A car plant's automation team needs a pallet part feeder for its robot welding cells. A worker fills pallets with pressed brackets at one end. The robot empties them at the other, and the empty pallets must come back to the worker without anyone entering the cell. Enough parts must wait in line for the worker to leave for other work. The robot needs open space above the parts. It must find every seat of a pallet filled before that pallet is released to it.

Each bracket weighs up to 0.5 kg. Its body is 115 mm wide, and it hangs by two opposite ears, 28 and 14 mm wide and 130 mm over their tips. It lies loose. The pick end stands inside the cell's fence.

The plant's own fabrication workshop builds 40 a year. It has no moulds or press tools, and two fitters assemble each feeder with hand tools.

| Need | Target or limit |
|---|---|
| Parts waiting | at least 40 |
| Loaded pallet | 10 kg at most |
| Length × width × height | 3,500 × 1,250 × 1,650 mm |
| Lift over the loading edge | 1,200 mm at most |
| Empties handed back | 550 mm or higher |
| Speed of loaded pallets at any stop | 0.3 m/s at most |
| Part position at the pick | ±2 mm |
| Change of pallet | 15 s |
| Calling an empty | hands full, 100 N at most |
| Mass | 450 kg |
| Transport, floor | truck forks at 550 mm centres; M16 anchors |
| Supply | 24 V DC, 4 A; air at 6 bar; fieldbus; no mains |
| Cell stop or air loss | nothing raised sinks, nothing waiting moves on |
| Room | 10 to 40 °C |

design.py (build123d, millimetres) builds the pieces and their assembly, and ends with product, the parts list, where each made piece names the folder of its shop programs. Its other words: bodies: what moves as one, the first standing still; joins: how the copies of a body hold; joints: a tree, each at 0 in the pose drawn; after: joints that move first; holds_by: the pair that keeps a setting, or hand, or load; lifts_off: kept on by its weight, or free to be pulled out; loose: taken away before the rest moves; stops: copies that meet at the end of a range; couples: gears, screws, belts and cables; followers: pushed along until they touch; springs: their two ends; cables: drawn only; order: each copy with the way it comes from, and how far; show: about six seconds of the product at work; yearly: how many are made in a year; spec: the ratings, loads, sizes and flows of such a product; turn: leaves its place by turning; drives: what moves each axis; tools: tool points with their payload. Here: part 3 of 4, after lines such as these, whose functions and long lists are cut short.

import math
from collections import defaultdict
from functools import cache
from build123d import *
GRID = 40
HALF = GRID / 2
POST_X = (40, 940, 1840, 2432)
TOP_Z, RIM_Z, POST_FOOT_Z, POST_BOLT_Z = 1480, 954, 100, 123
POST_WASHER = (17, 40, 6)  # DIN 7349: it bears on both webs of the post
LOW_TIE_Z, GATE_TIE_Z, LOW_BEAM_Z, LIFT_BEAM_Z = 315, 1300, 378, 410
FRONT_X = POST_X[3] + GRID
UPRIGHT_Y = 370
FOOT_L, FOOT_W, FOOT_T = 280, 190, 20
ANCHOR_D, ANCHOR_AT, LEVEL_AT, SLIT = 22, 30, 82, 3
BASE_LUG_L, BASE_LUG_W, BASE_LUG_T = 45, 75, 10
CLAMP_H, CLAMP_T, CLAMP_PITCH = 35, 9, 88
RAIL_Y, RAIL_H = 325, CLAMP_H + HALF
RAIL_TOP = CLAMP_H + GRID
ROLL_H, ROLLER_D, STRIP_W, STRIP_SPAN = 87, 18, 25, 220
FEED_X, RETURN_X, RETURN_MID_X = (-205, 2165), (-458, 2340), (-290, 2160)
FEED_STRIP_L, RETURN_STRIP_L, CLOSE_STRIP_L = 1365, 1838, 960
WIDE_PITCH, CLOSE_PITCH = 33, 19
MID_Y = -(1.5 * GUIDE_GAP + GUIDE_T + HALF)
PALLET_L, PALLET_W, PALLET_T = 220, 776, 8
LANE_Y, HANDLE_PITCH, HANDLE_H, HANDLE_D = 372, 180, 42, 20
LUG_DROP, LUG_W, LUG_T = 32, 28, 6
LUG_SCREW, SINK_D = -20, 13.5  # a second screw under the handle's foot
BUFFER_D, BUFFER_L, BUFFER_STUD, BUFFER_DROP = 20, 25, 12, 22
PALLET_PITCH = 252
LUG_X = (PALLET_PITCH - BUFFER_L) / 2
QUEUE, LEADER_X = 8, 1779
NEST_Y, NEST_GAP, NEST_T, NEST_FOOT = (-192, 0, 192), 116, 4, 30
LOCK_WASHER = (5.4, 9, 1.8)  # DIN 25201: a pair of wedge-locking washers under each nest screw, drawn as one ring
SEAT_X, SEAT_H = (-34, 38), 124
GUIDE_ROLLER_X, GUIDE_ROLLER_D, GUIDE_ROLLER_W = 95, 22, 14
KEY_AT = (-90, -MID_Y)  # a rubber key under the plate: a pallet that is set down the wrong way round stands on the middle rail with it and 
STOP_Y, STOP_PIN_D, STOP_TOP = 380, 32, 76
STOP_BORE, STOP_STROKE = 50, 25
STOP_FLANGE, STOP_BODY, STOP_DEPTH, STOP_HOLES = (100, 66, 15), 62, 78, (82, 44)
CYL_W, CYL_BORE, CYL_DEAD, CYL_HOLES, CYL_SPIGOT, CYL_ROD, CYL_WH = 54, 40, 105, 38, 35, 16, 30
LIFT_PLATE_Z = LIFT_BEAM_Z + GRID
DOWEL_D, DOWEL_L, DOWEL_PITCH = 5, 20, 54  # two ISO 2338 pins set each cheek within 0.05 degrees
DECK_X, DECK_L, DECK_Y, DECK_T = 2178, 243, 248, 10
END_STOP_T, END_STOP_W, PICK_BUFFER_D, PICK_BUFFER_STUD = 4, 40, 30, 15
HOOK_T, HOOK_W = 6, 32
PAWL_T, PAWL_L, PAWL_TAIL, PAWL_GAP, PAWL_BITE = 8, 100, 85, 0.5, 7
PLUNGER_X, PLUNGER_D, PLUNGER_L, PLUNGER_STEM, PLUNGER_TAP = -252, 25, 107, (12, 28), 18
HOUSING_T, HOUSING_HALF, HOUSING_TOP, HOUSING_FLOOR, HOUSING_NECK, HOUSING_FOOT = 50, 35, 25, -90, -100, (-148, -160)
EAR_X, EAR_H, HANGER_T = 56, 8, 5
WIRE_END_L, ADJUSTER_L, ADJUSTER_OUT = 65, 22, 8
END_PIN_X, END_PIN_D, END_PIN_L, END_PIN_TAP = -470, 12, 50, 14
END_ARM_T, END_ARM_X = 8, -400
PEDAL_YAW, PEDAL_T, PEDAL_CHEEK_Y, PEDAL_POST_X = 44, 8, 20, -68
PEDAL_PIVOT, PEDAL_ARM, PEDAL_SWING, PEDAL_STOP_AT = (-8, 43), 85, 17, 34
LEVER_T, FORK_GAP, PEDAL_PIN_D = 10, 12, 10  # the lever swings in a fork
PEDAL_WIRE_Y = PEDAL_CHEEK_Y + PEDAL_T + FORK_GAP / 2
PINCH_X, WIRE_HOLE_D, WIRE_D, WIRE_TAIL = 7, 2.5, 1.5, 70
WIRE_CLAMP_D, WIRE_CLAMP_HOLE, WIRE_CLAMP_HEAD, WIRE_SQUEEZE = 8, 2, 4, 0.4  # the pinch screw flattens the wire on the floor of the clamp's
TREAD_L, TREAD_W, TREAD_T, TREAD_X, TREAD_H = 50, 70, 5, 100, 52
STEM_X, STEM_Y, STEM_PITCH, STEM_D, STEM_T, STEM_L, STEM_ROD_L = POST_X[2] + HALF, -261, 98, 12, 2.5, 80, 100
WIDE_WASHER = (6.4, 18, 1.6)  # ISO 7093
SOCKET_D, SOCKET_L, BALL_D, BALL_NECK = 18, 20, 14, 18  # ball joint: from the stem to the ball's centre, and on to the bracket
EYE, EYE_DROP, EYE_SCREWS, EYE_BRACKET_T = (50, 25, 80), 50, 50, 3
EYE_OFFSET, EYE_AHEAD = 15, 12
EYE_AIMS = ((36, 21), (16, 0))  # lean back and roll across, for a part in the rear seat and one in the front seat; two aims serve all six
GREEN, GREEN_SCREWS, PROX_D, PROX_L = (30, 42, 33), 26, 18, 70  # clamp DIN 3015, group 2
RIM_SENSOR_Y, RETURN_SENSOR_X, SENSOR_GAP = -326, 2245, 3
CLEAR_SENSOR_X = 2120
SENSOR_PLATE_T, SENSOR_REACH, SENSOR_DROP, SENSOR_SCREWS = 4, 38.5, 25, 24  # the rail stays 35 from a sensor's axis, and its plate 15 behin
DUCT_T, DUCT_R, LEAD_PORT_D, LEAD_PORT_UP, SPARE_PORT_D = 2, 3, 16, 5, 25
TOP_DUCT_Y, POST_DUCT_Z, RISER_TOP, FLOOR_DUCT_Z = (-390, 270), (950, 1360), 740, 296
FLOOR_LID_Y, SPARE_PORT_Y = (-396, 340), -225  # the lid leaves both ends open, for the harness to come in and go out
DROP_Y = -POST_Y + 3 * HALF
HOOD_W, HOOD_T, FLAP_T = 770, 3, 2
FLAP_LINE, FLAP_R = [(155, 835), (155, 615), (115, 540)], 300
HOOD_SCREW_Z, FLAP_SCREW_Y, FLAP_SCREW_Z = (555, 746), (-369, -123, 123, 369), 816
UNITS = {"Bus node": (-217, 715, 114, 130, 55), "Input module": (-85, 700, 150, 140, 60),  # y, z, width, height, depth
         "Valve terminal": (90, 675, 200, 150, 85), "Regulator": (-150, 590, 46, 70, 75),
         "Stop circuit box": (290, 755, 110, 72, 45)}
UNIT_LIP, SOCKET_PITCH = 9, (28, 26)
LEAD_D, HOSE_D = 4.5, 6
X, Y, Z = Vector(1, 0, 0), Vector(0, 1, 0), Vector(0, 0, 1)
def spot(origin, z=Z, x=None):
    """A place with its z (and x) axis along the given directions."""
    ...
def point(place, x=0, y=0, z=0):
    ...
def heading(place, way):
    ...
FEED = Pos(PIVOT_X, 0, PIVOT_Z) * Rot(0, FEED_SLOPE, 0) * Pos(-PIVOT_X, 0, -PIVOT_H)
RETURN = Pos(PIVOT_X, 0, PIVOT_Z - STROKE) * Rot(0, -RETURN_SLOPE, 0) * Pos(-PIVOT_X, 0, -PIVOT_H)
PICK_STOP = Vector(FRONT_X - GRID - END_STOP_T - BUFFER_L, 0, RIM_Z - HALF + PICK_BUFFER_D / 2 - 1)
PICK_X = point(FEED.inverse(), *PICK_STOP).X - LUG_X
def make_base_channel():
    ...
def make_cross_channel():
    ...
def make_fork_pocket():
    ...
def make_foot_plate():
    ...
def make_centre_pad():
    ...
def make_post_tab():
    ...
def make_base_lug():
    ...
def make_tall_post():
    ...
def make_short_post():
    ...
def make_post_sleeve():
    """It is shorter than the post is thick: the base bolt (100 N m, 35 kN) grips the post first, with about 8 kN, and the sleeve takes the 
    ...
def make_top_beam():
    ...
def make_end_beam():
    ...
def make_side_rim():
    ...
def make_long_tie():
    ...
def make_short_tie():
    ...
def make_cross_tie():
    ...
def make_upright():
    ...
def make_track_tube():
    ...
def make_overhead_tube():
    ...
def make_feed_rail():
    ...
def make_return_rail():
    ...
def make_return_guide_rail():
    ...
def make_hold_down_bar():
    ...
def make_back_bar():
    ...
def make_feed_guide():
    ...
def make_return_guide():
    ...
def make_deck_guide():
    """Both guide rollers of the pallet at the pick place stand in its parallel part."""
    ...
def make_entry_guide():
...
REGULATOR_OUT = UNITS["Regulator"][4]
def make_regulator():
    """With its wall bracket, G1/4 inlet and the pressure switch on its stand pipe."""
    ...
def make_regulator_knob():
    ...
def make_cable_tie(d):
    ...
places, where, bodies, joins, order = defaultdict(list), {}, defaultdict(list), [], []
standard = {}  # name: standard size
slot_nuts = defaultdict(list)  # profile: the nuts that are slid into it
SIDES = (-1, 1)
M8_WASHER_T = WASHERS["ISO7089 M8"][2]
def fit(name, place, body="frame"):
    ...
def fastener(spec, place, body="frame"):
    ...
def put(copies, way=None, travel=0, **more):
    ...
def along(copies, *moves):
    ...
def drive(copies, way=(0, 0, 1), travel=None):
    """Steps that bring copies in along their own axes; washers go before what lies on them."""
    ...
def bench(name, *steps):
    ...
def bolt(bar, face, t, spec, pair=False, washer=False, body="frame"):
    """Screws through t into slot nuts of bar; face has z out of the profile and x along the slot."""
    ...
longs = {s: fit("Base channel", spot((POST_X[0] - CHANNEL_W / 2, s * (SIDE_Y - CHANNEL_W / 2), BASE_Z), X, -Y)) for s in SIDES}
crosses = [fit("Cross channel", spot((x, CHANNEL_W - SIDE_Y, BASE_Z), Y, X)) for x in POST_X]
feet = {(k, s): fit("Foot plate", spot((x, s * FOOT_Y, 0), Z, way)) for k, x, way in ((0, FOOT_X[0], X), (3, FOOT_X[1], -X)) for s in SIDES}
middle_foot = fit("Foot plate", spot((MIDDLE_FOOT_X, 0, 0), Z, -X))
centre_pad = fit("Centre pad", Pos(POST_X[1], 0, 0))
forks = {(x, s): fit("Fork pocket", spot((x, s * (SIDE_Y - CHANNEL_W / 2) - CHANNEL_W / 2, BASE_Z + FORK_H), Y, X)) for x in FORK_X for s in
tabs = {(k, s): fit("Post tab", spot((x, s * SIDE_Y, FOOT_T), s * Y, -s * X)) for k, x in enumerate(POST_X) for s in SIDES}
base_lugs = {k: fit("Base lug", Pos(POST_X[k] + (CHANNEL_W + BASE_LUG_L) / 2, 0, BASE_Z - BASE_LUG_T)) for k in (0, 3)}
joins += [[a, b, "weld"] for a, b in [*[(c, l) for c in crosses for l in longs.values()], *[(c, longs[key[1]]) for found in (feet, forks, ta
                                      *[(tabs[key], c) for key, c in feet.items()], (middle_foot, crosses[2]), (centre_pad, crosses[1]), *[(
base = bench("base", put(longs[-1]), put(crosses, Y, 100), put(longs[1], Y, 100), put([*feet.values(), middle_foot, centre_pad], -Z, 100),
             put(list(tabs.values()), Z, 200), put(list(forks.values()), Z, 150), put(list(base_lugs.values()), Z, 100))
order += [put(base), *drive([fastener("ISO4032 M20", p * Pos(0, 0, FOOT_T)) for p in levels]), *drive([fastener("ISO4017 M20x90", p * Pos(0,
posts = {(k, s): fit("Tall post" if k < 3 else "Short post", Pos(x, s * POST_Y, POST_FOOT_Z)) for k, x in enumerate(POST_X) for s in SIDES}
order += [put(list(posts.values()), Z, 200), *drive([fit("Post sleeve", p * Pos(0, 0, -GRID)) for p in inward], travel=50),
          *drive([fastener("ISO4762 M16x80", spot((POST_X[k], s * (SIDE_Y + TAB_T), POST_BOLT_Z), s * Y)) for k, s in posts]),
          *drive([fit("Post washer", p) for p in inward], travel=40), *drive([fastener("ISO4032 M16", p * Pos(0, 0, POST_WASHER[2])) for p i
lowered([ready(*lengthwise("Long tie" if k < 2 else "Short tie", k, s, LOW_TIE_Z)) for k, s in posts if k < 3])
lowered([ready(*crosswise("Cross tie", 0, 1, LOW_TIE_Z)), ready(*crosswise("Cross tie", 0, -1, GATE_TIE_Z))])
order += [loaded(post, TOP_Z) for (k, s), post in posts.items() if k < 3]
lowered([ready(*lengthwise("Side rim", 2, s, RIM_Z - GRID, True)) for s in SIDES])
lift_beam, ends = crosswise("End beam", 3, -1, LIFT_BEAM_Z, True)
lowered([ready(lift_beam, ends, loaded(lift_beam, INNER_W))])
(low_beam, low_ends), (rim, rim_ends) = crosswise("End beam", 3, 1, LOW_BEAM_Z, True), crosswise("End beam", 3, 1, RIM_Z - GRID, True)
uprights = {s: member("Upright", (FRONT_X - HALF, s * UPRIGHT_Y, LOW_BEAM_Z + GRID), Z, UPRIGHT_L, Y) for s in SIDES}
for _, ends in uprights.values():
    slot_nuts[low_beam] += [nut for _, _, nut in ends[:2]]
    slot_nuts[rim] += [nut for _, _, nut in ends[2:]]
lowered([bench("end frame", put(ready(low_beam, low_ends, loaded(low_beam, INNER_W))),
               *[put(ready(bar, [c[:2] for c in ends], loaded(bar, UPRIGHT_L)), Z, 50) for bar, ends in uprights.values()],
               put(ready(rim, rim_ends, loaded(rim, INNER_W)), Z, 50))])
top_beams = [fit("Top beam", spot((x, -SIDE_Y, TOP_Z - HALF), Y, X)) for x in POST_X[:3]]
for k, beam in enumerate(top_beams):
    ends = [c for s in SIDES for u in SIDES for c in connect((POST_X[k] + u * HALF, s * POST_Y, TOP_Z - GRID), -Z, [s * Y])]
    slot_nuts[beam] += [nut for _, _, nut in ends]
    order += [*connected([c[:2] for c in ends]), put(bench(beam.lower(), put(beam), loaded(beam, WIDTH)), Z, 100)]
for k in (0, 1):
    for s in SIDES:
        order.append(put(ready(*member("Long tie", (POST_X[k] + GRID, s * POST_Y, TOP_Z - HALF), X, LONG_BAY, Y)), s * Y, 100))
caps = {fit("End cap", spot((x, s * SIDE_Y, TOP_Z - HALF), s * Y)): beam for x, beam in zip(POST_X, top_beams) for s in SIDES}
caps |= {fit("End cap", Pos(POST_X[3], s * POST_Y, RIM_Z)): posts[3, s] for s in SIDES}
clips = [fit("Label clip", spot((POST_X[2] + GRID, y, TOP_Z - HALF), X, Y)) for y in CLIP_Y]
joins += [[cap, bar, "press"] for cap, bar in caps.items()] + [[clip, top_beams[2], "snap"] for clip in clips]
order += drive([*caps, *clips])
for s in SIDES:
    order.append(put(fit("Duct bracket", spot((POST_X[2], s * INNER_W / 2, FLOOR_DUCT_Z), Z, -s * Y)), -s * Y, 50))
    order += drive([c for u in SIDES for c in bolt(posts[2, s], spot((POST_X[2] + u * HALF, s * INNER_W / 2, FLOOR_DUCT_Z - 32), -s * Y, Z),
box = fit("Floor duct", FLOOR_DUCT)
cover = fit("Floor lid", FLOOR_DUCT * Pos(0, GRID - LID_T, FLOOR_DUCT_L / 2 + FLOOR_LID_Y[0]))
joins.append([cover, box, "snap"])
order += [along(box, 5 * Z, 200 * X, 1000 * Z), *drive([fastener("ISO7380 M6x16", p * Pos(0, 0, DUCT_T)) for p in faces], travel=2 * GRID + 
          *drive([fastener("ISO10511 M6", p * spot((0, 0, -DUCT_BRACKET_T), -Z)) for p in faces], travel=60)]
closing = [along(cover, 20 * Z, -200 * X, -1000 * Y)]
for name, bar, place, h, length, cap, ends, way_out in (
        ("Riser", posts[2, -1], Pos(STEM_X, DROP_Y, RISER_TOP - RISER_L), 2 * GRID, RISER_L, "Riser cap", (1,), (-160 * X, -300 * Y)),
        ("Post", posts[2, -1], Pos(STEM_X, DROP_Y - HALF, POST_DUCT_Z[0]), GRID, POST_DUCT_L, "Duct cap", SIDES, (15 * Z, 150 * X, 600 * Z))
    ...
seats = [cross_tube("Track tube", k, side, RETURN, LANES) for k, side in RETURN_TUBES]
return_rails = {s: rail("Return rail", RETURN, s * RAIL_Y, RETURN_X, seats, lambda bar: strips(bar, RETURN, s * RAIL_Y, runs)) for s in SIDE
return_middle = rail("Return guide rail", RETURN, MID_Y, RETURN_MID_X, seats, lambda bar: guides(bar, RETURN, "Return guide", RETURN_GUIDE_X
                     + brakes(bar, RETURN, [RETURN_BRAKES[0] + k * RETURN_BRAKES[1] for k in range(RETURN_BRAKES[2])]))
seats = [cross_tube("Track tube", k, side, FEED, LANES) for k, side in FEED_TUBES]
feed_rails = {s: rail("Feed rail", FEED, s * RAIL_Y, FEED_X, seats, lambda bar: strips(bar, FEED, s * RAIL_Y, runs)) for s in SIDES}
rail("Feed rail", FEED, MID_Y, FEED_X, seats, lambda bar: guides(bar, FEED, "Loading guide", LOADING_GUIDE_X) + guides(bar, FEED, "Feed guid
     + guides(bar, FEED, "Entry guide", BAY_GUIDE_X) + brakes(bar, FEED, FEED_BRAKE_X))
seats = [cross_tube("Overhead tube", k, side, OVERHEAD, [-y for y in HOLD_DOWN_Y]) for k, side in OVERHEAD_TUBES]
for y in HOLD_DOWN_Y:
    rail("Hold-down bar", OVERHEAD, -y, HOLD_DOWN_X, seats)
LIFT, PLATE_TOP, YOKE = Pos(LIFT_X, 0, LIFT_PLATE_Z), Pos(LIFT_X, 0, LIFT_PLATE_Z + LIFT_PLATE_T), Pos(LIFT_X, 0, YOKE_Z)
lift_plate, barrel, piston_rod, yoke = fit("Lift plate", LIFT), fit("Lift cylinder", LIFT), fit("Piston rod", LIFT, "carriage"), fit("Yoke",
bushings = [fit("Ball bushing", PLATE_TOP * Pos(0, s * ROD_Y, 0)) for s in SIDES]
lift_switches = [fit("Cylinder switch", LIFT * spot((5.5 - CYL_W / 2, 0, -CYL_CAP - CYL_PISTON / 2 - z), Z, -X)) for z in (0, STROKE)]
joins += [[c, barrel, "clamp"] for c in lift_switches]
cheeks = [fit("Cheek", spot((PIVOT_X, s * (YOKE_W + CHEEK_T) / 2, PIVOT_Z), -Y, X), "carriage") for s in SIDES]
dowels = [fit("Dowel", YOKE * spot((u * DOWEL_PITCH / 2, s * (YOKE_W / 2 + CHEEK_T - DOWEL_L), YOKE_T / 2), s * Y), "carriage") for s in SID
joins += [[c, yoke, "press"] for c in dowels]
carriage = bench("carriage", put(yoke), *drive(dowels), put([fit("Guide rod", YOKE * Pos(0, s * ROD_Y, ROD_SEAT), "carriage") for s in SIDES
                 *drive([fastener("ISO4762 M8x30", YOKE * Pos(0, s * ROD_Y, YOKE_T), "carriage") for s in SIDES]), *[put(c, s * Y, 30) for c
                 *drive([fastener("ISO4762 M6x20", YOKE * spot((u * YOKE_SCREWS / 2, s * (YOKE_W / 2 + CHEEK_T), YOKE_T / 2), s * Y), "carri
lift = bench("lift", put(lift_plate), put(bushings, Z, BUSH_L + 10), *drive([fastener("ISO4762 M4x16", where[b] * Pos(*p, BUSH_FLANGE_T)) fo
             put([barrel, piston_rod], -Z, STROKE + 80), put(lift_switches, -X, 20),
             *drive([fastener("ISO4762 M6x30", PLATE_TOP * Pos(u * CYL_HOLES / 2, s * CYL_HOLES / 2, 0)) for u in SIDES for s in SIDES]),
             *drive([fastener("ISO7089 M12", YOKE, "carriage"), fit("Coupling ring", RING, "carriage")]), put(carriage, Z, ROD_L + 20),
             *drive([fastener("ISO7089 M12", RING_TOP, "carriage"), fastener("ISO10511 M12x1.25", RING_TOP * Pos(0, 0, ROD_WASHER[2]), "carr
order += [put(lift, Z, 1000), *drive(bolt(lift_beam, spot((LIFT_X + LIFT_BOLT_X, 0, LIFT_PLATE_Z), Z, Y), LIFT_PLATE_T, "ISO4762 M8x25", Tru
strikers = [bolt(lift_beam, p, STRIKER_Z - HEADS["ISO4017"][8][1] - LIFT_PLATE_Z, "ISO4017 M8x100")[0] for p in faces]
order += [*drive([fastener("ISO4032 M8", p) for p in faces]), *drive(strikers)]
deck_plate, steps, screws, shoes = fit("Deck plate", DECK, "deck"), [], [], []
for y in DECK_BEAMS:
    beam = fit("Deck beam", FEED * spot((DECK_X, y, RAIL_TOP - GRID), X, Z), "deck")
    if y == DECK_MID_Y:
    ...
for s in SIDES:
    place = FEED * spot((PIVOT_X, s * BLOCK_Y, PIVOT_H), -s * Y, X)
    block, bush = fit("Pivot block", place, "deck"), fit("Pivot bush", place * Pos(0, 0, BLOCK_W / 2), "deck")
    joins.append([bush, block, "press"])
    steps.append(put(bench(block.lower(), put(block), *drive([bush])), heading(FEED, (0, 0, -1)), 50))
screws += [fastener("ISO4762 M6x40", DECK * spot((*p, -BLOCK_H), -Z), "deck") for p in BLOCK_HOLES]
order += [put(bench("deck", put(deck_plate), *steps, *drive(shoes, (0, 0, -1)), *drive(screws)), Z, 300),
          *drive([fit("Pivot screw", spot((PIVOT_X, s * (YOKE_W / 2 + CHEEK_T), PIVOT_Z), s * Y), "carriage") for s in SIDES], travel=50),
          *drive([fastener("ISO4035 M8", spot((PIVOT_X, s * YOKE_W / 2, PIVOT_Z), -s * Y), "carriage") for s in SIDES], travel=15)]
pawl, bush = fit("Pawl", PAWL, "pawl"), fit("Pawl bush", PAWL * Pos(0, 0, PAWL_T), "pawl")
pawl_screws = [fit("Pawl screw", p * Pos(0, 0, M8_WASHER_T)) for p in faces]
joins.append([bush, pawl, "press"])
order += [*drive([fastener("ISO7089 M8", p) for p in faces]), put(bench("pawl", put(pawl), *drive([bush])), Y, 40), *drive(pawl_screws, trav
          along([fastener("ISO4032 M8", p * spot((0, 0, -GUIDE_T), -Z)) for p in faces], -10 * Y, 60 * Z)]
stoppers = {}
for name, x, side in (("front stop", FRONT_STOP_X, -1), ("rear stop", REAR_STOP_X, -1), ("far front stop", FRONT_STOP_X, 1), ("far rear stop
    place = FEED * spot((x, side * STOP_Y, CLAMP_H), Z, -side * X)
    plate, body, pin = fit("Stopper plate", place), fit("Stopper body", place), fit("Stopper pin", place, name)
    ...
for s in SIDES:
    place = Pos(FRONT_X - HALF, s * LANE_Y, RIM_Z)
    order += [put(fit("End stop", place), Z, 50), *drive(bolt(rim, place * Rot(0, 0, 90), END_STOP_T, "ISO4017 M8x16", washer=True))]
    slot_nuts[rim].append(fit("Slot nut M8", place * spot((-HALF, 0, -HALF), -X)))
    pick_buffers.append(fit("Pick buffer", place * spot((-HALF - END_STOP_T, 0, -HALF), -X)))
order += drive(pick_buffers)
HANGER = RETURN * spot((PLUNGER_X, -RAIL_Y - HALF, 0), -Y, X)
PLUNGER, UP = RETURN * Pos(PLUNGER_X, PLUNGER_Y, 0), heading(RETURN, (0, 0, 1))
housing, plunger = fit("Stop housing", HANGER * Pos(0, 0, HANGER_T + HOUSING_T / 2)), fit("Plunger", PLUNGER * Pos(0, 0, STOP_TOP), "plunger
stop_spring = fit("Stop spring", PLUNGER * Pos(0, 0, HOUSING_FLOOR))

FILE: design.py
STEM_END = PLUNGER * spot((0, 0, STOP_TOP + PLUNGER_LINE[0][1]), -Z)
wire_end, jam_nut = fit("Wire end", STEM_END * spot((0, 0, -12), -Z), "plunger"), fastener("ISO4035 M6", STEM_END, "plunger")
pull_nut = fastener("ISO10511 M6", PLUNGER * spot((0, 0, HOUSING_NECK), -Z), "plunger")  # sets how high the plunger stands


def adjuster(face):
    """A cable adjuster with its lock nut, on a face whose z points along the sheath. Gives the copy and its steps."""
    nut, screw = fastener("ISO4035 M6", face), fit("Cable adjuster", face * Pos(0, 0, ADJUSTER_OUT))
    return screw, drive([nut]) + drive([screw])


stop_adjuster, steps = adjuster(PLUNGER * spot((0, 0, HOUSING_FOOT[1]), -Z))
whole = bench("return stop", put(housing), put(stop_spring, UP, 130), put(bench("plunger", put(plunger), put(wire_end, -UP, 30), put(jam_nut, -UP, WIRE_END_L)), UP, 160),
              along(pull_nut, -15 * UP, -60 * Y), *steps)
backs, fronts = ([HANGER * spot((s * EAR_X, EAR_H, z), way) for s in SIDES] for z, way in ((0, -Z), (HANGER_T + HOUSING_T, Z)))
order += [put(fit("Stop hanger", HANGER), -Y, 40), *drive(bolt(return_rails[-1], HANGER * Pos(0, RAIL_H, 0), HANGER_T, "ISO7380 M8x16", True)), put(whole, -Y, 200),
          *drive([fastener("ISO7089 M8", p) for p in backs + fronts] + [fastener("ISO4762 M8x70", p * Pos(0, 0, M8_WASHER_T)) for p in backs]),
          *drive([fastener("ISO10511 M8", p * Pos(0, 0, M8_WASHER_T)) for p in fronts])]
end_pins = [fit("End pin", RETURN * Pos(END_PIN_X, s * LANE_Y, CLAMP_H)) for s in SIDES]
for s in SIDES:
    order += [put(fit("End arm", RETURN * spot((END_ARM_X, s * RAIL_Y, CLAMP_H - END_ARM_T / 2), s * Z, X)), -UP, 40),
              *drive(bolt(return_rails[s], RETURN * spot((END_ARM_X, s * RAIL_Y, CLAMP_H), -Z, X), END_ARM_T, "ISO4762 M8x18", True))]
order += [*drive(end_pins), *drive([fastener("ISO4762 M6x16", where[pin] * spot((0, 0, -END_ARM_T), -Z)) for pin in end_pins])]

# Pedal: TIG welded and powder coated. It is parked on the base's lug; at work it is screwed to the floor at the loading end.
PEDAL = where[base_lugs[0]] * Pos(0, 0, BASE_LUG_T) * Rot(0, 0, PEDAL_YAW)
CHEEKS = [PEDAL * spot((0, PEDAL_CHEEK_Y + y, 0), -Y, X) for y in (0, PEDAL_T + FORK_GAP)]
LEVER, BACK, AHEAD = PEDAL * spot((PEDAL_PIVOT[0], PEDAL_WIRE_Y, PEDAL_PIVOT[1]), -Y, X), heading(PEDAL, (0, 1, 0)), heading(PEDAL, (1, 0, 0))
pedal_base, pedal_cheeks, pedal_post = fit("Pedal base", PEDAL), [fit("Pedal cheek", p) for p in CHEEKS], fit("Pedal post", PEDAL * spot((PEDAL_POST_X, 0, 0), X, Y))
lever, tread = fit("Pedal lever", LEVER, "pedal"), fit("Tread", LEVER * spot((TREAD_X, TREAD_H, 0), Y, X), "pedal")
joins += [[a, b, "weld"] for a, b in (*[(c, p) for c in pedal_cheeks for p in (pedal_base, pedal_post)], (pedal_post, pedal_base), (tread, lever))]
pedal_adjuster, steps = adjuster(PEDAL * spot((PEDAL_POST_X - PEDAL_T, PEDAL_WIRE_Y, PEDAL_PIVOT[1] + PEDAL_ARM), -X))
pins = [CHEEKS[0] * Pos(*p) for p in (PEDAL_PIVOT, PEDAL_STOP)]
pedal_pivot, pedal_stop = [fit("Pedal screw", p * spot((0, 0, 0), -Z)) for p in pins]
PINCH = LEVER * Pos(PINCH_X, PEDAL_ARM, 0)
TAIL = PINCH * spot((0, 0, -LEVER_T / 2), -Z)
stand = bench("pedal stand", put(pedal_base), put(pedal_cheeks, Z, 50), put(pedal_post, Z, 150))
whole = bench("pedal", put(stand), put(bench("pedal lever", put(lever), put(tread, Z, 30)), Z, 150),
              *drive([fastener("ISO7089 M10", p * spot((0, 0, -2 * PEDAL_T - FORK_GAP), -Z)) for p in pins]), put([pedal_pivot, pedal_stop], BACK, 60),
              *drive([fastener("ISO7089 M8", p) for p in pins] + [fastener("ISO10511 M8", p * Pos(0, 0, M8_WASHER_T)) for p in pins]), *steps,
              *drive([fit("Wire clamp", PINCH, "pedal")]),
              *drive([fastener("ISO7089 M6", TAIL, "pedal"), fastener("ISO10511 M6", TAIL * Pos(0, 0, WASHERS["ISO7089 M6"][2]), "pedal")]),
              *drive([fastener("ISO4762 M4x12", PINCH * Pos(0, 0, 12 + WIRE_D - WIRE_SQUEEZE - WIRE_CLAMP_HOLE / 2), "pedal")]))
order += [along(whole, 10 * Z, -400 * X), along(fastener("ISO7089 M10", PEDAL * Pos(0, 0, PEDAL_T)), 5 * Z, -60 * BACK),
          *drive([fastener("ISO4762 M10x20", PEDAL * Pos(0, 0, PEDAL_T + WASHERS["ISO7089 M10"][2]))])]

# Sensors. Each optical one is aimed at one of the waiting leader's six parts: the 1st, 3rd and 5th at the rear row, the others at the front row.
eye_plugs = []

for k, y in enumerate(STEMS):
    face, foot = spot((STEM_X, y, TOP_Z - GRID), -Z, Y), Pos(STEM_X, y, TOP_Z - GRID - WIDE_WASHER[2] - STEM_L)
    lean, roll = EYE_AIMS[k % 2]
    ball = foot * Pos(0, 0, -SOCKET_L) * Rot(roll, 0, 0) * Rot(0, lean, 0)
    place = ball * Pos(EYE_AHEAD, -EYE_OFFSET, -BALL_NECK - EYE_DROP)
    eye_plugs.append(fit("Angled plug", place * Pos(EYE_PLUG) * Rot(0, 0, 180)))
    bracket, way_out = fit("Sensor bracket", ball * Pos(0, 0, -BALL_NECK) * Rot(0, 0, 90)), (heading(ball, (0, 0, -15)), heading(ball, (200, 0, 0)))
    whole = bench(bracket.lower(), put(bracket), put(fit("Optical sensor", place), heading(ball, (0, -1, 0)), 30), *drive([eye_plugs[-1]]),
                  *drive([fastener("ISO7380 M4x10", place * spot((0, EYE_BRACKET_T, s * EYE_SCREWS / 2), Y)) for s in SIDES]))
    slot_nuts[top_beams[2]].append(fit("Slot nut M6", face))
    order += [put(fit("Stem rod", foot * Pos(0, 0, STEM_ROD_L - 8)), -Z, 30), put(fit("Wide washer", face), -Z, STEM_ROD_L), put(fit("Sensor stem", foot), -Z, STEM_ROD_L),
              put([fit("Joint socket", foot * Pos(0, 0, -SOCKET_L)), fit("Joint ball", ball)], -Z, 20), along(whole, *way_out),
              along(fastener("ISO10511 M6", ball * spot((0, 0, -BALL_NECK - EYE_BRACKET_T), -Z)), *way_out)]


def inductive(place, reach, turn):
    """An inductive sensor in its clamp, its face reach before the clamp's middle."""
    nose = place * spot((-reach, 0, GREEN[2] / 2), X, turn)
    clamp, sensor, plug = fit("Sensor clamp", place), fit("Inductive sensor", nose), fit("Angled plug", nose * Pos(0, 0, PROX_L))
    joins.append([clamp, sensor, "clamp"])
    return bench(clamp.lower(), put(clamp), put(sensor, heading(nose, (0, 0, 1)), PROX_L + 20), *drive([plug])), plug


def under_rail(bar, plate, face_h, turn):
    """An inductive sensor that looks up from beside a return rail, its face at the height face_h. Gives its plug."""
    ear = point(RETURN.inverse() * plate, SENSOR_REACH, 0, -SENSOR_DROP)
    place, angle = RETURN * spot(ear, -Y, -Z), fit("Sensor plate", plate)
    whole, plug = inductive(place, face_h - ear.Z, turn)
    whole = bench(angle.lower(), put(angle), put(whole, -Y, 60), *drive([fastener("ISO4762 M6x35", place * Pos(0, s * GREEN_SCREWS / 2, GREEN[2] - 4)) for s in SIDES]))
    seat = point(RETURN.inverse() * plate)
    screws = [c for s in SIDES for c in bolt(bar, RETURN * spot((seat.X + s * SENSOR_SCREWS / 2, seat.Y, CLAMP_H), -Z, X), SENSOR_PLATE_T, "ISO7380 M6x14")]
    order.extend([put(whole, -UP, 120), *drive(screws)])
    return plug


# The inductive ones see the plate at the pick place, the front lug as it rolls out of the lowered deck, and the plate on the return track just past the deck.
# The lift rises only when the last has come on and gone off again: the pallet's tail is then 58 clear of the deck.
place = Pos(FRONT_X - HALF, RIM_SENSOR_Y, RIM_Z)
whole, rim_plug = inductive(place, FRONT_X - HALF - PICK_STOP.X, -Z)
order += [put(whole, Z, 50), *drive([c for s in SIDES for c in bolt(rim, place * spot((0, s * GREEN_SCREWS / 2, 0), Z, Y), GREEN[2] - 4, "ISO4762 M6x40")])]
return_plug = under_rail(return_rails[-1], RETURN * spot((RETURN_SENSOR_X, -RAIL_Y, CLAMP_H), Z, -Y), ROLL_H - LUG_DROP - SENSOR_GAP, Y)
clear_plug = under_rail(return_middle, RETURN * spot((CLEAR_SENSOR_X, MID_Y, CLAMP_H - SENSOR_PLATE_T), -Z, -Y), ROLL_H - SENSOR_GAP, -Y)

# Control panel
hood, units = fit("Hood", Pos(FRONT_X, 0, 0)), {name: fit(name, on_panel(name)) for name in UNITS}
knob = fit("Regulator knob", on_panel("Regulator") * spot((0, -48, REGULATOR_OUT), -Y))
joins.append([knob, units["Regulator"], "press"])  # it turns the regulator's spindle, and is locked by pushing it in
plugs = [fit("Straight plug", on_panel("Input module") * Pos(*p, UNITS["Input module"][4])) for p in SOCKETS]
links = [fit("Straight plug", on_panel(name) * p) for name, p in (("Bus node", Pos(NODE_SOCKETS[0])), ("Input module", spot(LINK_PORT, Y)),
                                                                  ("Bus node", Pos(NODE_SOCKETS[1])), ("Valve terminal", Pos(VALVE_SOCKETS[0])))]
stop_plugs = [fit("Straight plug", on_panel(name) * Pos(p)) for pair in zip(VALVE_SOCKETS[1:], BOX_SOCKETS[::-1]) for name, p in zip(("Valve terminal", "Stop circuit box"), pair)]
lip = [spot((FRONT_X + FLAP_LINE[0][0] - FLAP_T, y, FLAP_SCREW_Z), -X) for y in FLAP_SCREW_Y]
steps = [step for name, unit in units.items() for step in (put([unit, knob] if name == "Regulator" else unit, X, 200),
                                                           *drive([fastener("ISO4762 M5x20", spot((FRONT_X + HOOD_T + UNIT_LIP, *p), X)) for p in unit_screws(name)]),
                                                           *drive([fastener("ISO10511 M5", spot((FRONT_X, *p), -X)) for p in unit_screws(name)]))]
order += [put(bench("panel", put(hood), *steps, *drive(plugs + links + stop_plugs, travel=12)), X, 100),
          *drive([c for s in SIDES for z in HOOD_SCREW_Z for c in bolt(uprights[s][0], spot((FRONT_X, s * UPRIGHT_Y, z), X, Z), HOOD_T, "ISO4762 M6x16", washer=True)]),
          along(fit("Flap", Pos(FRONT_X, 0, 0)), -50 * Z, 200 * X), *drive([fastener("ISO7380 M6x16", p * spot((0, 0, -FLAP_T - HOOD_T), -Z)) for p in lip]),
          *drive([fastener("ISO7089 M6", p) for p in lip] + [fastener("ISO10511 M6", p * Pos(0, 0, WASHERS["ISO7089 M6"][2])) for p in lip])]


# Pallets
def pallet(body, x):
    """Builds one pallet on the bench. Gives the group and its copies by role."""
    under, up = FEED * Pos(x, 0, ROLL_H), heading(FEED, (0, 0, 1))
    top, own = under * Pos(0, 0, PALLET_T), defaultdict(list)

    def part(name, place):
        own[name].append(fit(name, place, body))
        return own[name][-1]

    corners = {(u, s): spot((u * HANDLE_PITCH / 2, s * LANE_Y, 0), Z, u * X) for s in SIDES for u in SIDES}
    steps = [put(part("Pallet plate", under)),
             put([part("Near nest" if s < 0 else "Far nest", top * Pos(0, y + s * (NEST_GAP / 2 + NEST_T), 0)) for y in NEST_Y for s in SIDES], up, 40),
             *drive([part("Lock washer", top * Pos(*p, NEST_T)) for p in NEST_SCREWS]),
             *drive([fastener("ISO4762 M5x14", top * Pos(*p, NEST_T + LOCK_WASHER[2]), body) for p in NEST_SCREWS]),
             put([part("Stop lug" if u > 0 else "Buffer lug", under * p) for (u, s), p in corners.items()], -up, 40),
             *drive([fastener("ISO10642 M6x14", top * p * Pos(LUG_SCREW, 0, 0), body) for p in corners.values()]),
             *[put([*[part("Handle foot", top * corners[u, s]) for u in SIDES], part("Handle tube", top * spot((20 - HANDLE_PITCH / 2, s * LANE_Y, HANDLE_H), X))], up, 40) for s in SIDES],
             *drive([fastener("ISO4762 M6x25", top * p * Pos(0, 0, 11), body) for p in corners.values()], travel=70),
             *drive([part("Stud buffer", under * spot((-LUG_X, s * LANE_Y, -BUFFER_DROP), -X)) for s in SIDES]),
             *drive([part("Stud buffer", under * spot((*KEY_AT, 0), -Z))]),
             *drive([part("Socket buffer", under * spot((LUG_T - LUG_X, s * LANE_Y, -BUFFER_DROP), X)) for s in SIDES]),
             *drive([part("Guide roller", under * spot((u * GUIDE_ROLLER_X, 0, 0), -Z)) for u in SIDES])]
    return bench(body, *steps), own


DOWNHILL, NORMAL = heading(FEED, (1, 0, 0)), heading(FEED, (0, 0, 1))
whole, picked = pallet("pick pallet", PICK_X)
order += [put(whole, NORMAL, 250), put(fit("Hook", Pos(FRONT_X, 0, RIM_Z)), X, 130),
          *drive(bolt(rim, spot((FRONT_X, 0, RIM_Z - HALF), X, Y), HOOK_T, "ISO4017 M8x18", washer=True))]
back_bar = fit("Back bar", FEED * spot((FEED_X[0] + HALF, -RAIL_Y - HALF, RAIL_TOP + HALF), Y, X))
order += [put(back_bar, NORMAL, 60), *drive([c for s in SIDES for c in bolt(feed_rails[s], FEED * Pos(FEED_X[0] + HALF, s * RAIL_Y, RAIL_TOP), GRID, "ISO7380 M8x50")])]
queue, LOADING_X = [], FEED_X[0] + GRID + PALLET_L / 2 + 2
for k in range(QUEUE):  # as the worker does it: over the back bar, down into the funnel, and on down the track
    whole, own = pallet(f"pallet {k + 1}", LEADER_X - k * PALLET_PITCH)
    queue.append(own)
    order.append(along(whole, (LOADING_X - LEADER_X + k * PALLET_PITCH) * DOWNHILL, 60 * NORMAL, -450 * DOWNHILL)
                 | ({"aside": {stoppers[name][1]: tuple(-STOP_STROKE * NORMAL) for name in ("rear stop", "far rear stop")}} if k < 2 else {}))
LOADED = ((0, 1), (1, 1), (2, 1), (2, 0))  # pair of nests, seat
workpieces = [fit("Workpiece", FEED * Pos(PICK_X + SEAT_X[seat], NEST_Y[pair], ROLL_H + PALLET_T + SEAT_H), f"workpiece {k + 1}") for k, (pair, seat) in enumerate(LOADED)]
order += [put(c, NORMAL, 100) for c in workpieces[::-1]]


# ---------------------------------------------------------------- leads, hoses and the pedal's cable

cables = []
ORANGE, BLACK_HOSE, GREY_LEAD = "#d9581e rubber", "black rubber", "#77787c rubber"
BUNDLE_PITCH, BUNDLE_R = 5, 30


def lay(points, d, finish, r=BUNDLE_R, ends=("frame", "frame")):
    """A cable along points, with rounded corners."""
    points = [Vector(p) for p in points]
    legs = [b - a for a, b in zip(points, points[1:])]
    through = [[ends[0], points[0], legs[0].normalized()]]
    for p, a, b, first, last in zip(points[1:], legs, legs[1:], [True] + [False] * len(legs), [False] * (len(legs) - 2) + [True]):
        back = min(r * math.tan(math.radians(a.get_angle(b) / 2)) + 2, a.length * (0.9 if first else 0.48), b.length * (0.9 if last else 0.48))
        a, b = a.normalized(), b.normalized()
        through += [["frame", p, (a + b).normalized()]] if a.get_angle(b) < 12 else [["frame", p - a * back, a], ["frame", p + b * back, b]]
    cables.append({"d": d, "finish": finish, "through": [*through, [ends[1], points[-1], legs[-1].normalized()]]})


def strand(line, ring, angle):
    """The points of one strand of a bundle, ring pitches from its middle line; line is {name: point}."""
    points = [Vector(p) for p in line.values()]
    ways = [(b - a).normalized() for a, b in zip(points, points[1:])]
    offset = Z.cross(ways[0]).normalized().rotate(Axis((0, 0, 0), ways[0]), angle) * ring * BUNDLE_PITCH
    found = []
    for p, a, b in zip(points, [ways[0], *ways], [*ways, ways[-1]]):
        mitre = offset - a * (offset.dot(a + b) / a.dot(a + b))
        found.append(p + mitre)
        offset = mitre - b * mitre.dot(b)
    return lambda start, end: found[list(line).index(start):list(line).index(end) + 1]


def outlet(place, *local, way=(0, 0, 1), run=25):
    """Where a cable leaves a piece, and the end of its first straight."""
    return [point(place, *local), point(place, *local) + heading(place, way) * run]


# The harness's way inside the ducts and behind the lift
DUCT_Z, LOW_Z, BEHIND_X = TOP_Z - 3 * HALF, LOW_BEAM_Z - GRID - 17, POST_X[3] - 2 * GRID + 8
TRUNK = {"top duct": (POST_X[2] - HALF, TOP_DUCT_Y[0] + 30, DUCT_Z), "top end": (POST_X[2] - HALF, -425, DUCT_Z), "post top": (STEM_X, DROP_Y - HALF, DUCT_Z - 12),
         "post end": (STEM_X, DROP_Y - HALF, 850), "riser top": (STEM_X - 2, DROP_Y, 790), "riser": (STEM_X - 2, DROP_Y, 700), "floor": (STEM_X - 2, DROP_Y, FLOOR_DUCT_Z + GRID),
         "floor duct": (POST_X[2], -300, FLOOR_DUCT_Z + GRID), "lid end": (POST_X[2], FLOOR_LID_Y[1] + 10, FLOOR_DUCT_Z + GRID), "over": (POST_X[2], 420, 410),
         "far side": (1990, 420, 410), "far corner": (BEHIND_X, 400, LOW_Z), "behind": (BEHIND_X, 190, LOW_Z), "middle": (BEHIND_X, -10, LOW_Z), "under": (2440, -10, LOW_Z), "out": (2494, -10, LOW_Z),
         "tie 1": (2518, -10, 368), "tie 2": (2544, -8, 420), "tie 3": (2563, -5, 480), "tie 4": (2571, -5, 545), "fan": (2574, -8, 592)}
ROOT3 = math.sqrt(3)
lead_strands = [strand(TRUNK, *s) for s in [*[(1, 60 * k) for k in range(6)], (0, 0), *[(ROOT3, 30 + 60 * k) for k in range(6)], *[(2, 60 * k) for k in range(6)]]]
hose_strands = [strand(TRUNK, 3, a) for a in (105, 135, 285, 315, 15, 45, 195, 225)]
REAR_RUN = {"stopper": (1560, -452, 925), "clamp": (1725, -458, 938), "tie 1": (1752, -458, 938), "tie 2": (1778, -458, 938), "post": (1812, -458, 938), "down": (1822, -445, 850)}
FAR_REAR_RUN = {key: (x, -y, z) for key, (x, y, z) in REAR_RUN.items()}
FAR_DROP = {"top": (1862, 458, 800), "tie 1": (1861, 458, 720), "tie 2": (1860, 458, 520), "foot": (1860, 458, 450), "trunk": (1920, 432, 436)}
RAIL_RUN = {"sensor": (2190, -400, 628), "rail": (2120, -354, 630), "clamp": (2000, -354, 630), "tube": (1945, -380, 598), "tie 1": (1945, -410, 597),
            "tie 2": (1945, -440, 596), "post": (1945, -468, 595), "over": (1930, -468, 628), "riser": (1890, -468, 636),
            "up": (1890, -468, 680), "tie 3": (1890, -467, 745), "top": (1890, -466, 800), "in": (1864, -446, 800)}

# The sensors' leads: each comes to its place in the trunk
feeders = []
for plug, y in zip(eye_plugs, LEAD_HOLES):
    start, line, z = outlet(where[plug], ELBOW[0], 0, ELBOW[1], way=(1, 0, 0), run=42), lead_strands[len(feeders)]("top duct", "top duct")[0], DUCT_Z + LEAD_PORT_UP
    feeders.append((start + [(POST_X[2] - 12, y - 26, DUCT_Z - 44), (STEM_X + 28, y - 16, DUCT_Z - 36), (STEM_X + 24, y, z), (line.X, y, z)], "top duct"))
feeders.append((outlet(where[return_plug], ELBOW[0], 0, ELBOW[1], way=(1, 0, 0), run=30) + [(2300, -416, 580), *strand(RAIL_RUN, 0.6, 90)("sensor", "in")], "riser"))
feeders.append((outlet(where[rim_plug], ELBOW[0], 0, ELBOW[1], way=(1, 0, 0), run=50) + [(FRONT_X + 6, -380, 892), (FRONT_X + 6, -468, 890), (FRONT_X + 6, -468, 852), (2415, -470, 852),
                                                                                       (2415, -470, 625), *strand(RAIL_RUN, 0.6, 210)("sensor", "in")], "riser"))
feeders.append((outlet(where[clear_plug], ELBOW[0], 0, ELBOW[1], way=(1, 0, 0), run=40) + [(1980, -150, 585), (1980, -330, 585), *strand(RAIL_RUN, 0.6, 330)("tube", "in")], "riser"))
hoses = []
for side, far, run, trunk_at in ((-1, "", REAR_RUN, "riser top"), (1, "far ", FAR_REAR_RUN, "far side")):
    for k in range(2):
        drops = [strand(FAR_DROP, ring, 45 * (ring > 1) + 90 * j + 180 * k)("top", "trunk") if side > 0 else [] for ring in (0.7, 1.6) for j in range(2)]
        front, rear = (outlet(where[stoppers[far + name][2][k]], SWITCH[0] - 1, way=(1, 0, 0), run=36) for name in ("front stop", "rear stop"))
        feeders += [(front + [front[1] + Vector(0, 0, -50), *drops[0]], trunk_at), (rear + strand(run, 0.9, 90 + 180 * k)("stopper", "down") + drops[1], trunk_at)]
        front, rear = (outlet(where[stoppers[far + name][0]], 0, -STOP_BODY / 2 - 19, STOP_PORTS[k], way=(0, -1, 0), run=40 - 14 * k) for name in ("front stop", "rear stop"))
        hoses += [(front + [(front[1].X, front[1].Y, 830), *drops[2]], trunk_at, 3 + side + k), (rear + strand(run, 0.9, 180 * k)("stopper", "down") + drops[3], trunk_at, 7 + side + k)]
for switch in lift_switches:
    start = outlet(where[switch], SWITCH[0] - 1, way=(1, 0, 0), run=20)
    z = LOW_Z + math.copysign(4, start[1].Z - LOW_Z)
    feeders.append((start + [(start[1].X, 0, z), (start[1].X, 72, z), (BEHIND_X - 10, 72, z)], "middle"))
inputs = sorted([outlet(where[p], 0, 0, PLUG_L, run=20 + 7 * (k // 5))[::-1] for k, p in enumerate(plugs)], key=lambda end: (round(end[0].Y), end[0].Z))
for (start, joins_at), line, end in zip(feeders, lead_strands, inputs[1:], strict=True):
    lay([*start, *line(joins_at, "fan"), (end[0].X, end[0].Y + 4, end[0].Z - 45), *end], LEAD_D, ORANGE, 22)

# The hoses rise behind the lift's beam to their valves
VALVES, REGULATOR_AT = on_panel("Valve terminal"), on_panel("Regulator")
VALVE_FOOT = 2 - UNITS["Valve terminal"][3] / 2


def to_valve(k):
    port = point(VALVES, VALVE_PORTS[k][0], VALVE_FOOT, VALVE_PORTS[k][1])
    y, z = 94 + 7 * k, LIFT_PLATE_Z + 36
    return [(BEHIND_X, y, z), (port.X, y, z), port - 60 * Z, port]


for (start, joins_at, port), line in zip(hoses, hose_strands, strict=True):
    end = to_valve(port)
    lay([*start, *line(joins_at, "behind"), (BEHIND_X, end[0][1], LOW_Z + 30), *end], HOSE_D, BLACK_HOSE)
for k, z in enumerate(CYL_PORTS):
    start, end = outlet(LIFT, -CYL_W / 2 - 24, 0, z, way=(-1, 0, 0), run=24), to_valve(k)
    rise = [(start[1].X - 10, 45, start[1].Z + 30), (start[1].X - 10, 55, LOW_Z)] * k
    lay([*start, *rise, (start[1].X, end[0][1], LIFT_PLATE_Z - 18), (start[1].X + 40, end[0][1], end[0][2]), *end[1:]], HOSE_D, BLACK_HOSE)
supply = outlet(VALVES, -68, VALVE_FOOT, 38, way=(0, -1, 0), run=45)
lay([*outlet(REGULATOR_AT, 46, -20, REGULATOR_OUT, way=(1, 0, 0), run=45), *supply[::-1]], HOSE_D + 2, BLACK_HOSE)

# Inside the hood: the pressure switch's lead, and the links from the bus node
lay([*outlet(REGULATOR_AT, -22, 82, REGULATOR_OUT + 27, run=30), *inputs[0]], LEAD_D, ORANGE, 15)
to_inputs, at_inputs, to_valves, at_valves = (outlet(where[plug], 0, 0, PLUG_L, run=run) for plug, run in zip(links, (34, 22, 28, 26)))
lay([*to_inputs, to_inputs[1] + Vector(0, 40, 95), *at_inputs[::-1]], LEAD_D, GREY_LEAD, 15)
lay([*to_valves, to_valves[1] + Vector(0, 60, 25), at_valves[1] + Vector(0, -40, 45), *at_valves[::-1]], LEAD_D, GREY_LEAD, 15)

# The stop circuit's leads: the valves' supply, and the exhaust valve's two channels, each with its coil and its spool's contact
for k, (at_valve, at_box) in enumerate(zip(stop_plugs[::2], stop_plugs[1::2])):
    lay([*outlet(where[at_valve], 0, 0, PLUG_L, run=32 - 6 * k), *outlet(where[at_box], 0, 0, PLUG_L, run=58 - 10 * k)[::-1]], LEAD_D, GREY_LEAD, 15)

# Cable ties
ties = [fit(name, spot(middle, way, way.cross(Y + Z).normalized())) for name, line in (("Cable tie", TRUNK), ("Small cable tie", RAIL_RUN), ("Hose tie", REAR_RUN),
                                                                                          ("Hose tie", FAR_REAR_RUN), ("Cable tie", FAR_DROP))
        for before, (key, middle), after in zip(line.values(), list(line.items())[1:], list(line.values())[2:]) if key.startswith("tie") for way in [Vector(after) - Vector(before)]]
order += [put(ties, in_place="tied"), *closing]

# Bowden cable: the sheath lies between the adjusters; the wire runs from the lever's clamp to its swaged end in the plunger
SHEATH = [*outlet(where[pedal_adjuster], 0, 0, 14, run=62), (-40, -250, 105), (-126, -330, 48), (-250, -375, 90), *outlet(where[stop_adjuster], 0, 0, 14, run=102)[::-1]]
lay(SHEATH, 5, BLACK_HOSE, 90)
sheathed = cables[-1]["through"]
cables.append({"d": WIRE_D, "finish": "steel", "through": [["pedal", point(PINCH, WIRE_TAIL), -AHEAD], ["pedal", point(PINCH), -AHEAD],
                                                            ["frame", point(where[pedal_adjuster], 0, 0, -ADJUSTER_L), -AHEAD], *sheathed,
                                                            ["plunger", point(where[wire_end], 0, 0, -WIRE_END_L), UP]]})


def copies(name, piece):
    return [place * piece for place in places[name]]


if __name__ == "__main__":
    assembly = Compound(children=[
        *copies("Base channel", make_base_channel()),  # Base channel
        *copies("Cross channel", make_cross_channel()),  # Cross channel
        *copies("Foot plate", make_foot_plate()),  # Foot plate
        *copies("Centre pad", make_centre_pad()),  # Centre pad
        *copies("Fork pocket", make_fork_pocket()),  # Fork pocket
        *copies("Post tab", make_post_tab()),  # Post tab
        *copies("Base lug", make_base_lug()),  # Base lug
        *copies("Tall post", make_tall_post()),  # Tall post
        *copies("Short post", make_short_post()),  # Short post
        *copies("Post sleeve", make_post_sleeve()),  # Post sleeve
        *copies("Post washer", make_wide_washer(*POST_WASHER)),  # Post washer
        *copies("Long tie", make_long_tie()),  # Long tie
        *copies("Connector", make_connector()),  # Connector
        *copies("Connector nut", make_slot_nut(6, end=7, ball=False)),  # Connector nut
        *copies("Short tie", make_short_tie()),  # Short tie
        *copies("Cross tie", make_cross_tie()),  # Cross tie
        *copies("Side rim", make_side_rim()),  # Side rim
        *copies("End beam", make_end_beam()),  # End beam
        *copies("Upright", make_upright()),  # Upright
        *copies("Top beam", make_top_beam()),  # Top beam
        *copies("End cap", make_end_cap()),  # End cap
        *copies("Label clip", make_label_clip()),  # Label clip
        *copies("Duct bracket", make_duct_bracket()),  # Duct bracket
        *copies("Slot nut M6", make_slot_nut(6)),  # Slot nut M6
        *copies("Floor duct", make_floor_duct()),  # Floor duct
        *copies("Floor lid", make_floor_lid()),  # Floor lid
        *copies("Riser duct", make_riser_duct()),  # Riser duct
        *copies("Riser lid", make_riser_lid()),  # Riser lid
        *copies("Riser cap", make_duct_cap(2 * GRID)),  # Riser cap
        *copies("Post duct", make_post_duct()),  # Post duct
        *copies("Post lid", make_post_lid()),  # Post lid
        *copies("Duct cap", make_duct_cap(GRID)),  # Duct cap
        *copies("Top duct", make_top_duct()),  # Top duct
        *copies("Top lid", make_top_lid()),  # Top lid
        *copies("Grommet", make_grommet(LEAD_PORT_D, LEAD_D + 0.1)),  # Grommet
        *copies("Track tube", make_track_tube()),  # Track tube
        *copies("Flange clamp", make_flange_clamp()),  # Flange clamp
        *copies("Tube plug", make_tube_plug()),  # Tube plug
        *copies("Double slot nut M8", make_slot_nut(8, (-CLAMP_PITCH / 2, CLAMP_PITCH / 2))),  # Double slot nut M8
        *copies("Return rail", make_return_rail()),  # Return rail
        *copies("Return strip", make_strip(RETURN_STRIP_L, WIDE_PITCH)),  # Return strip
        *copies("Return rollers", make_rollers(RETURN_STRIP_L, WIDE_PITCH)),  # Return rollers
        *copies("Close strip", make_strip(CLOSE_STRIP_L, CLOSE_PITCH)),  # Close strip
        *copies("Close rollers", make_rollers(CLOSE_STRIP_L, CLOSE_PITCH)),  # Close rollers
        *copies("Return guide rail", make_return_guide_rail()),  # Return guide rail
        *copies("Brake hub", make_brake_hub()),  # Brake hub
        *copies("Brake wheel", make_brake_wheel()),  # Brake wheel
        *copies("Brake leaf", make_brake_leaf()),  # Brake leaf
        *copies("Leaf plate", make_leaf_plate()),  # Leaf plate
        *copies("Guide spacer", make_guide_spacer()),  # Guide spacer
        *copies("Return guide", make_return_guide()),  # Return guide
        *copies("Feed rail", make_feed_rail()),  # Feed rail
        *copies("Feed strip", make_strip(FEED_STRIP_L, WIDE_PITCH)),  # Feed strip
        *copies("Feed rollers", make_rollers(FEED_STRIP_L, WIDE_PITCH)),  # Feed rollers
        *copies("Feed guide", make_feed_guide()),  # Feed guide
        *copies("Entry guide", make_entry_guide()),  # Entry guide
        *copies("Loading guide", make_loading_guide()),  # Loading guide
        *copies("Pawl", make_pawl()),  # Pawl
        *copies("Pawl bush", make_pivot_bush(PAWL_T)),  # Pawl bush
        *copies("Pawl screw", make_shoulder_screw(10)),  # Pawl screw
        *copies("Overhead tube", make_overhead_tube()),  # Overhead tube
        *copies("Hold-down bar", make_hold_down_bar()),  # Hold-down bar
        *copies("Lift plate", make_lift_plate()),  # Lift plate
        *copies("Lift cylinder", make_lift_cylinder()),  # Lift cylinder
        *copies("Piston rod", make_piston_rod()),  # Piston rod
        *copies("Yoke", make_yoke()),  # Yoke
        *copies("Coupling ring", make_coupling_ring()),  # Coupling ring
        *copies("Ball bushing", make_ball_bushing()),  # Ball bushing
        *copies("Cylinder switch", make_switch()),  # Cylinder switch
        *copies("Cheek", make_cheek()),  # Cheek
        *copies("Dowel", make_dowel()),  # Dowel
        *copies("Guide rod", make_guide_rod()),  # Guide rod
        *copies("Slot nut M8", make_slot_nut(8)),  # Slot nut M8
        *copies("Deck plate", make_deck_plate()),  # Deck plate
        *copies("Deck beam", make_deck_beam()),  # Deck beam
        *copies("Deck guide", make_deck_guide()),  # Deck guide
        *copies("Deck strip", make_strip(DECK_L, CLOSE_PITCH)),  # Deck strip
        *copies("Deck rollers", make_rollers(DECK_L, CLOSE_PITCH)),  # Deck rollers
        *copies("Shoe", make_shoe()),  # Shoe
        *copies("Half spacer", make_half_spacer()),  # Half spacer
        *copies("Deck stop", make_deck_stop()),  # Deck stop
        *copies("Pivot block", make_pivot_block()),  # Pivot block
        *copies("Pivot bush", make_pivot_bush(16)),  # Pivot bush
        *copies("Pivot screw", make_shoulder_screw(20)),  # Pivot screw
        *copies("Stopper plate", make_stopper_plate()),  # Stopper plate
        *copies("Stopper body", make_stopper_body()),  # Stopper body
        *copies("Stopper pin", make_stopper_pin()),  # Stopper pin
        *copies("End stop", make_end_stop()),  # End stop
        *copies("Pick buffer", make_buffer(PICK_BUFFER_D, 8, PICK_BUFFER_STUD)),  # Pick buffer
        *copies("Stop housing", make_stop_housing()),  # Stop housing
        *copies("Plunger", make_plunger()),  # Plunger
        *copies("Stop spring", make_stop_spring()),  # Stop spring
        *copies("Wire end", make_wire_end()),  # Wire end
        *copies("Cable adjuster", make_cable_adjuster()),  # Cable adjuster
        *copies("Stop hanger", make_stop_hanger()),  # Stop hanger
        *copies("End pin", make_end_pin()),  # End pin
        *copies("End arm", make_end_arm()),  # End arm
        *copies("Pedal base", make_pedal_base()),  # Pedal base
        *copies("Pedal cheek", make_pedal_cheek()),  # Pedal cheek
        *copies("Pedal post", make_pedal_post()),  # Pedal post
        *copies("Pedal lever", make_pedal_lever()),  # Pedal lever
        *copies("Tread", make_tread()),  # Tread
        *copies("Pedal screw", make_shoulder_screw(30)),  # Pedal screw
        *copies("Wire clamp", make_wire_clamp()),  # Wire clamp
        *copies("Angled plug", make_angled_plug()),  # Angled plug
        *copies("Sensor bracket", make_sensor_bracket()),  # Sensor bracket
        *copies("Optical sensor", make_optical_sensor()),  # Optical sensor
        *copies("Wide washer", make_wide_washer(*WIDE_WASHER)),  # Wide washer
        *copies("Sensor stem", make_sensor_stem()),  # Sensor stem
        *copies("Stem rod", make_threaded_rod(STEM_ROD_L)),  # Stem rod
        *copies("Joint socket", make_joint_socket()),  # Joint socket
        *copies("Joint ball", make_joint_ball()),  # Joint ball
        *copies("Sensor clamp", make_sensor_clamp()),  # Sensor clamp
        *copies("Inductive sensor", make_inductive_sensor()),  # Inductive sensor
        *copies("Sensor plate", make_sensor_plate()),  # Sensor plate
        *copies("Hood", make_hood()),  # Hood
        *copies("Bus node", make_bus_node()),  # Bus node
        *copies("Input module", make_input_module()),  # Input module
        *copies("Valve terminal", make_valve_terminal()),  # Valve terminal
        *copies("Stop circuit box", make_stop_circuit_box()),  # Stop circuit box
        *copies("Regulator", make_regulator()),  # Regulator
        *copies("Regulator knob", make_regulator_knob()),  # Regulator knob
        *copies("Straight plug", make_straight_plug()),  # Straight plug
        *copies("Flap", make_flap()),  # Flap
        *copies("Pallet plate", make_pallet_plate()),  # Pallet plate
        *copies("Near nest", make_near_nest()),  # Near nest
        *copies("Far nest", make_far_nest()),  # Far nest
        *copies("Lock washer", make_wide_washer(*LOCK_WASHER)),  # Lock washer
        *copies("Buffer lug", make_buffer_lug()),  # Buffer lug
        *copies("Stop lug", make_stop_lug()),  # Stop lug
        *copies("Handle foot", make_handle_foot()),  # Handle foot
        *copies("Handle tube", make_handle_tube()),  # Handle tube
        *copies("Stud buffer", make_buffer(BUFFER_D, 6, BUFFER_STUD)),  # Stud buffer
        *copies("Socket buffer", make_buffer(BUFFER_D, 6)),  # Socket buffer
        *copies("Guide roller", make_guide_roller()),  # Guide roller
        *copies("Hook", make_hook()),  # Hook
        *copies("Back bar", make_back_bar()),  # Back bar
        *copies("Workpiece", make_workpiece()),  # Workpiece
        *copies("Cable tie", make_cable_tie(25)),  # Cable tie
        *copies("Small cable tie", make_cable_tie(10.5)),  # Small cable tie
        *copies("Hose tie", make_cable_tie(14)),  # Hose tie
        *copies("Button screw M4x10", make_screw("ISO7380 M4x10")),  # Button screw M4x10
        *copies("Button screw M4x8", make_screw("ISO7380 M4x8")),  # Button screw M4x8
        *copies("Button screw M6x14", make_screw("ISO7380 M6x14")),  # Button screw M6x14
        *copies("Button screw M6x16", make_screw("ISO7380 M6x16")),  # Button screw M6x16
        *copies("Button screw M8x16", make_screw("ISO7380 M8x16")),  # Button screw M8x16
        *copies("Button screw M8x50", make_screw("ISO7380 M8x50")),  # Button screw M8x50
        *copies("Cap screw M10x20", make_screw("ISO4762 M10x20")),  # Cap screw M10x20
        *copies("Cap screw M16x80", make_screw("ISO4762 M16x80")),  # Cap screw M16x80

        *copies("Cap screw M4x12", make_screw("ISO4762 M4x12")),  # Cap screw M4x12
        *copies("Cap screw M4x16", make_screw("ISO4762 M4x16")),  # Cap screw M4x16
        *copies("Cap screw M5x14", make_screw("ISO4762 M5x14")),  # Cap screw M5x14
        *copies("Cap screw M5x20", make_screw("ISO4762 M5x20")),  # Cap screw M5x20
        *copies("Cap screw M6x16", make_screw("ISO4762 M6x16")),  # Cap screw M6x16
        *copies("Cap screw M6x20", make_screw("ISO4762 M6x20")),  # Cap screw M6x20
        *copies("Cap screw M6x25", make_screw("ISO4762 M6x25")),  # Cap screw M6x25
        *copies("Cap screw M6x30", make_screw("ISO4762 M6x30")),  # Cap screw M6x30
        *copies("Cap screw M6x35", make_screw("ISO4762 M6x35")),  # Cap screw M6x35
        *copies("Cap screw M6x40", make_screw("ISO4762 M6x40")),  # Cap screw M6x40
        *copies("Cap screw M6x65", make_screw("ISO4762 M6x65")),  # Cap screw M6x65
        *copies("Cap screw M8x18", make_screw("ISO4762 M8x18")),  # Cap screw M8x18
        *copies("Cap screw M8x20", make_screw("ISO4762 M8x20")),  # Cap screw M8x20
        *copies("Cap screw M8x25", make_screw("ISO4762 M8x25")),  # Cap screw M8x25
        *copies("Cap screw M8x30", make_screw("ISO4762 M8x30")),  # Cap screw M8x30
        *copies("Cap screw M8x65", make_screw("ISO4762 M8x65")),  # Cap screw M8x65
        *copies("Cap screw M8x70", make_screw("ISO4762 M8x70")),  # Cap screw M8x70
        *copies("Countersunk screw M6x14", make_screw("ISO10642 M6x14")),  # Countersunk screw M6x14
        *copies("Hex bolt M20x90", make_screw("ISO4017 M20x90")),  # Hex bolt M20x90
        *copies("Hex bolt M6x35", make_screw("ISO4017 M6x35")),  # Hex bolt M6x35
        *copies("Hex bolt M8x100", make_screw("ISO4017 M8x100")),  # Hex bolt M8x100
        *copies("Hex bolt M8x16", make_screw("ISO4017 M8x16")),  # Hex bolt M8x16
        *copies("Hex bolt M8x18", make_screw("ISO4017 M8x18")),  # Hex bolt M8x18
        *copies("Lock nut M12x1.25", make_nut("ISO10511 M12x1.25")),  # Lock nut M12x1.25
        *copies("Lock nut M5", make_nut("ISO10511 M5")),  # Lock nut M5
        *copies("Lock nut M6", make_nut("ISO10511 M6")),  # Lock nut M6
        *copies("Lock nut M8", make_nut("ISO10511 M8")),  # Lock nut M8
        *copies("Nut M16", make_nut("ISO4032 M16")),  # Nut M16
        *copies("Nut M20", make_nut("ISO4032 M20")),  # Nut M20
        *copies("Nut M8", make_nut("ISO4032 M8")),  # Nut M8
        *copies("Thin nut M6", make_nut("ISO4035 M6")),  # Thin nut M6
        *copies("Thin nut M8", make_nut("ISO4035 M8")),  # Thin nut M8
        *copies("Washer M10", make_washer("ISO7089 M10")),  # Washer M10
        *copies("Washer M12", make_washer("ISO7089 M12")),  # Washer M12
        *copies("Washer M6", make_washer("ISO7089 M6")),  # Washer M6
        *copies("Washer M8", make_washer("ISO7089 M8")),  # Washer M8
    ])


def made(name, material, finish):
    return {name: {"folder": name.lower().replace(" ", "_").replace("-", "_"), "material": material, "finish": finish}}


def bought(name, what, finish, material, grams, *threads, **more):
    return {name: {"bought": what, "finish": finish, "material": material, "grams": grams, **({"threads": list(threads)} if threads else {}), **more}}


def thread(male, d, start, way, length, pitch=None):
    return {"male": male, "d": d, "pitch": pitch or PITCH[d], "from": tuple(Vector(start)), "to": tuple(Vector(start) + way * length)}


STEEL, STRONG_STEEL, STAINLESS = "mild steel S235", "structural steel S355", "stainless steel 304"
SHEET, PLATE, EXTRUDED = "aluminium 5052-H32", "aluminium 6061-T6", "aluminium 6063-T6"
GREY, BLACK, SILVER = "#c6c7c5 paint", "#2a2a2c paint", "anodised aluminium"
pieces = {}
for names, material, finish in (
        (("Base channel", "Cross channel", "Fork pocket", "Foot plate", "Centre pad", "Post tab", "Base lug"), STEEL, GREY),
        (("Tall post", "Short post", "Top beam", "End beam", "Side rim", "Long tie", "Short tie", "Cross tie", "Upright", "Feed rail", "Return rail", "Return guide rail",
          "Hold-down bar", "Back bar", "Deck beam", "Track tube", "Feed guide", "Return guide", "Deck guide", "Guide spacer", "Half spacer"), EXTRUDED, SILVER),
        (("Top duct", "Post duct", "Riser duct", "Floor duct"), EXTRUDED, "#8b8c8d paint"),
        (("Top lid", "Post lid", "Riser lid", "Floor lid"), "PVC", "#8b8c8d plastic"),
        (("Overhead tube",), STEEL, "#5c5c5e paint"),
        (("Stopper plate", "End stop", "End arm", "Stop lug", "Buffer lug", "Deck stop", "Stop hanger"), STEEL, "blackened steel"),
        (("Hook", "Cheek", "Sensor stem", "Pawl"), STRONG_STEEL, "blackened steel"),
        (("Near nest", "Far nest", "Post sleeve"), STRONG_STEEL, "zinc steel"),
        (("Pedal base", "Pedal cheek", "Pedal post", "Pedal lever", "Tread"), STEEL, BLACK),
        (("Duct bracket", "Sensor plate", "End pin", "Leaf plate"), STEEL, "zinc steel"),
        (("Sensor bracket",), STAINLESS, "stainless steel"), (("Brake leaf",), "stainless spring steel 301", "stainless steel"),
        (("Pallet plate", "Deck plate", "Entry guide", "Loading guide", "Hood"), SHEET, "aluminium"),
        (("Lift plate", "Yoke", "Pivot block", "Shoe", "Stop housing"), PLATE, "#2c2c2e anodised aluminium"),
        (("Plunger",), "steel C45", "blackened steel"), (("Stop spring",), "spring steel", "steel"), (("Flap",), "PC", "clear"),
        (("Coupling ring",), "steel C45", "blackened steel")):
    for name in names:
        pieces |= made(name, material, finish)
pieces["Foot plate"]["threads"] = [thread(False, 20, (LEVEL_AT, 0, 0), Z, FOOT_T)]
pieces["Plunger"]["threads"] = [thread(False, 6, (0, 0, PLUNGER_LINE[0][1]), Z, PLUNGER_TAP)]
pieces["Brake leaf"]["flexible"] = True
pieces |= {name: {"bought": spec, "finish": "zinc steel"} for name, spec in standard.items()}
pieces |= {"Dowel": {"bought": f"ISO2338 {DOWEL_D}x{DOWEL_L}", "finish": "steel"}, "Stem rod": {"bought": f"ROD M6x{STEM_ROD_L}", "finish": "zinc steel"}}
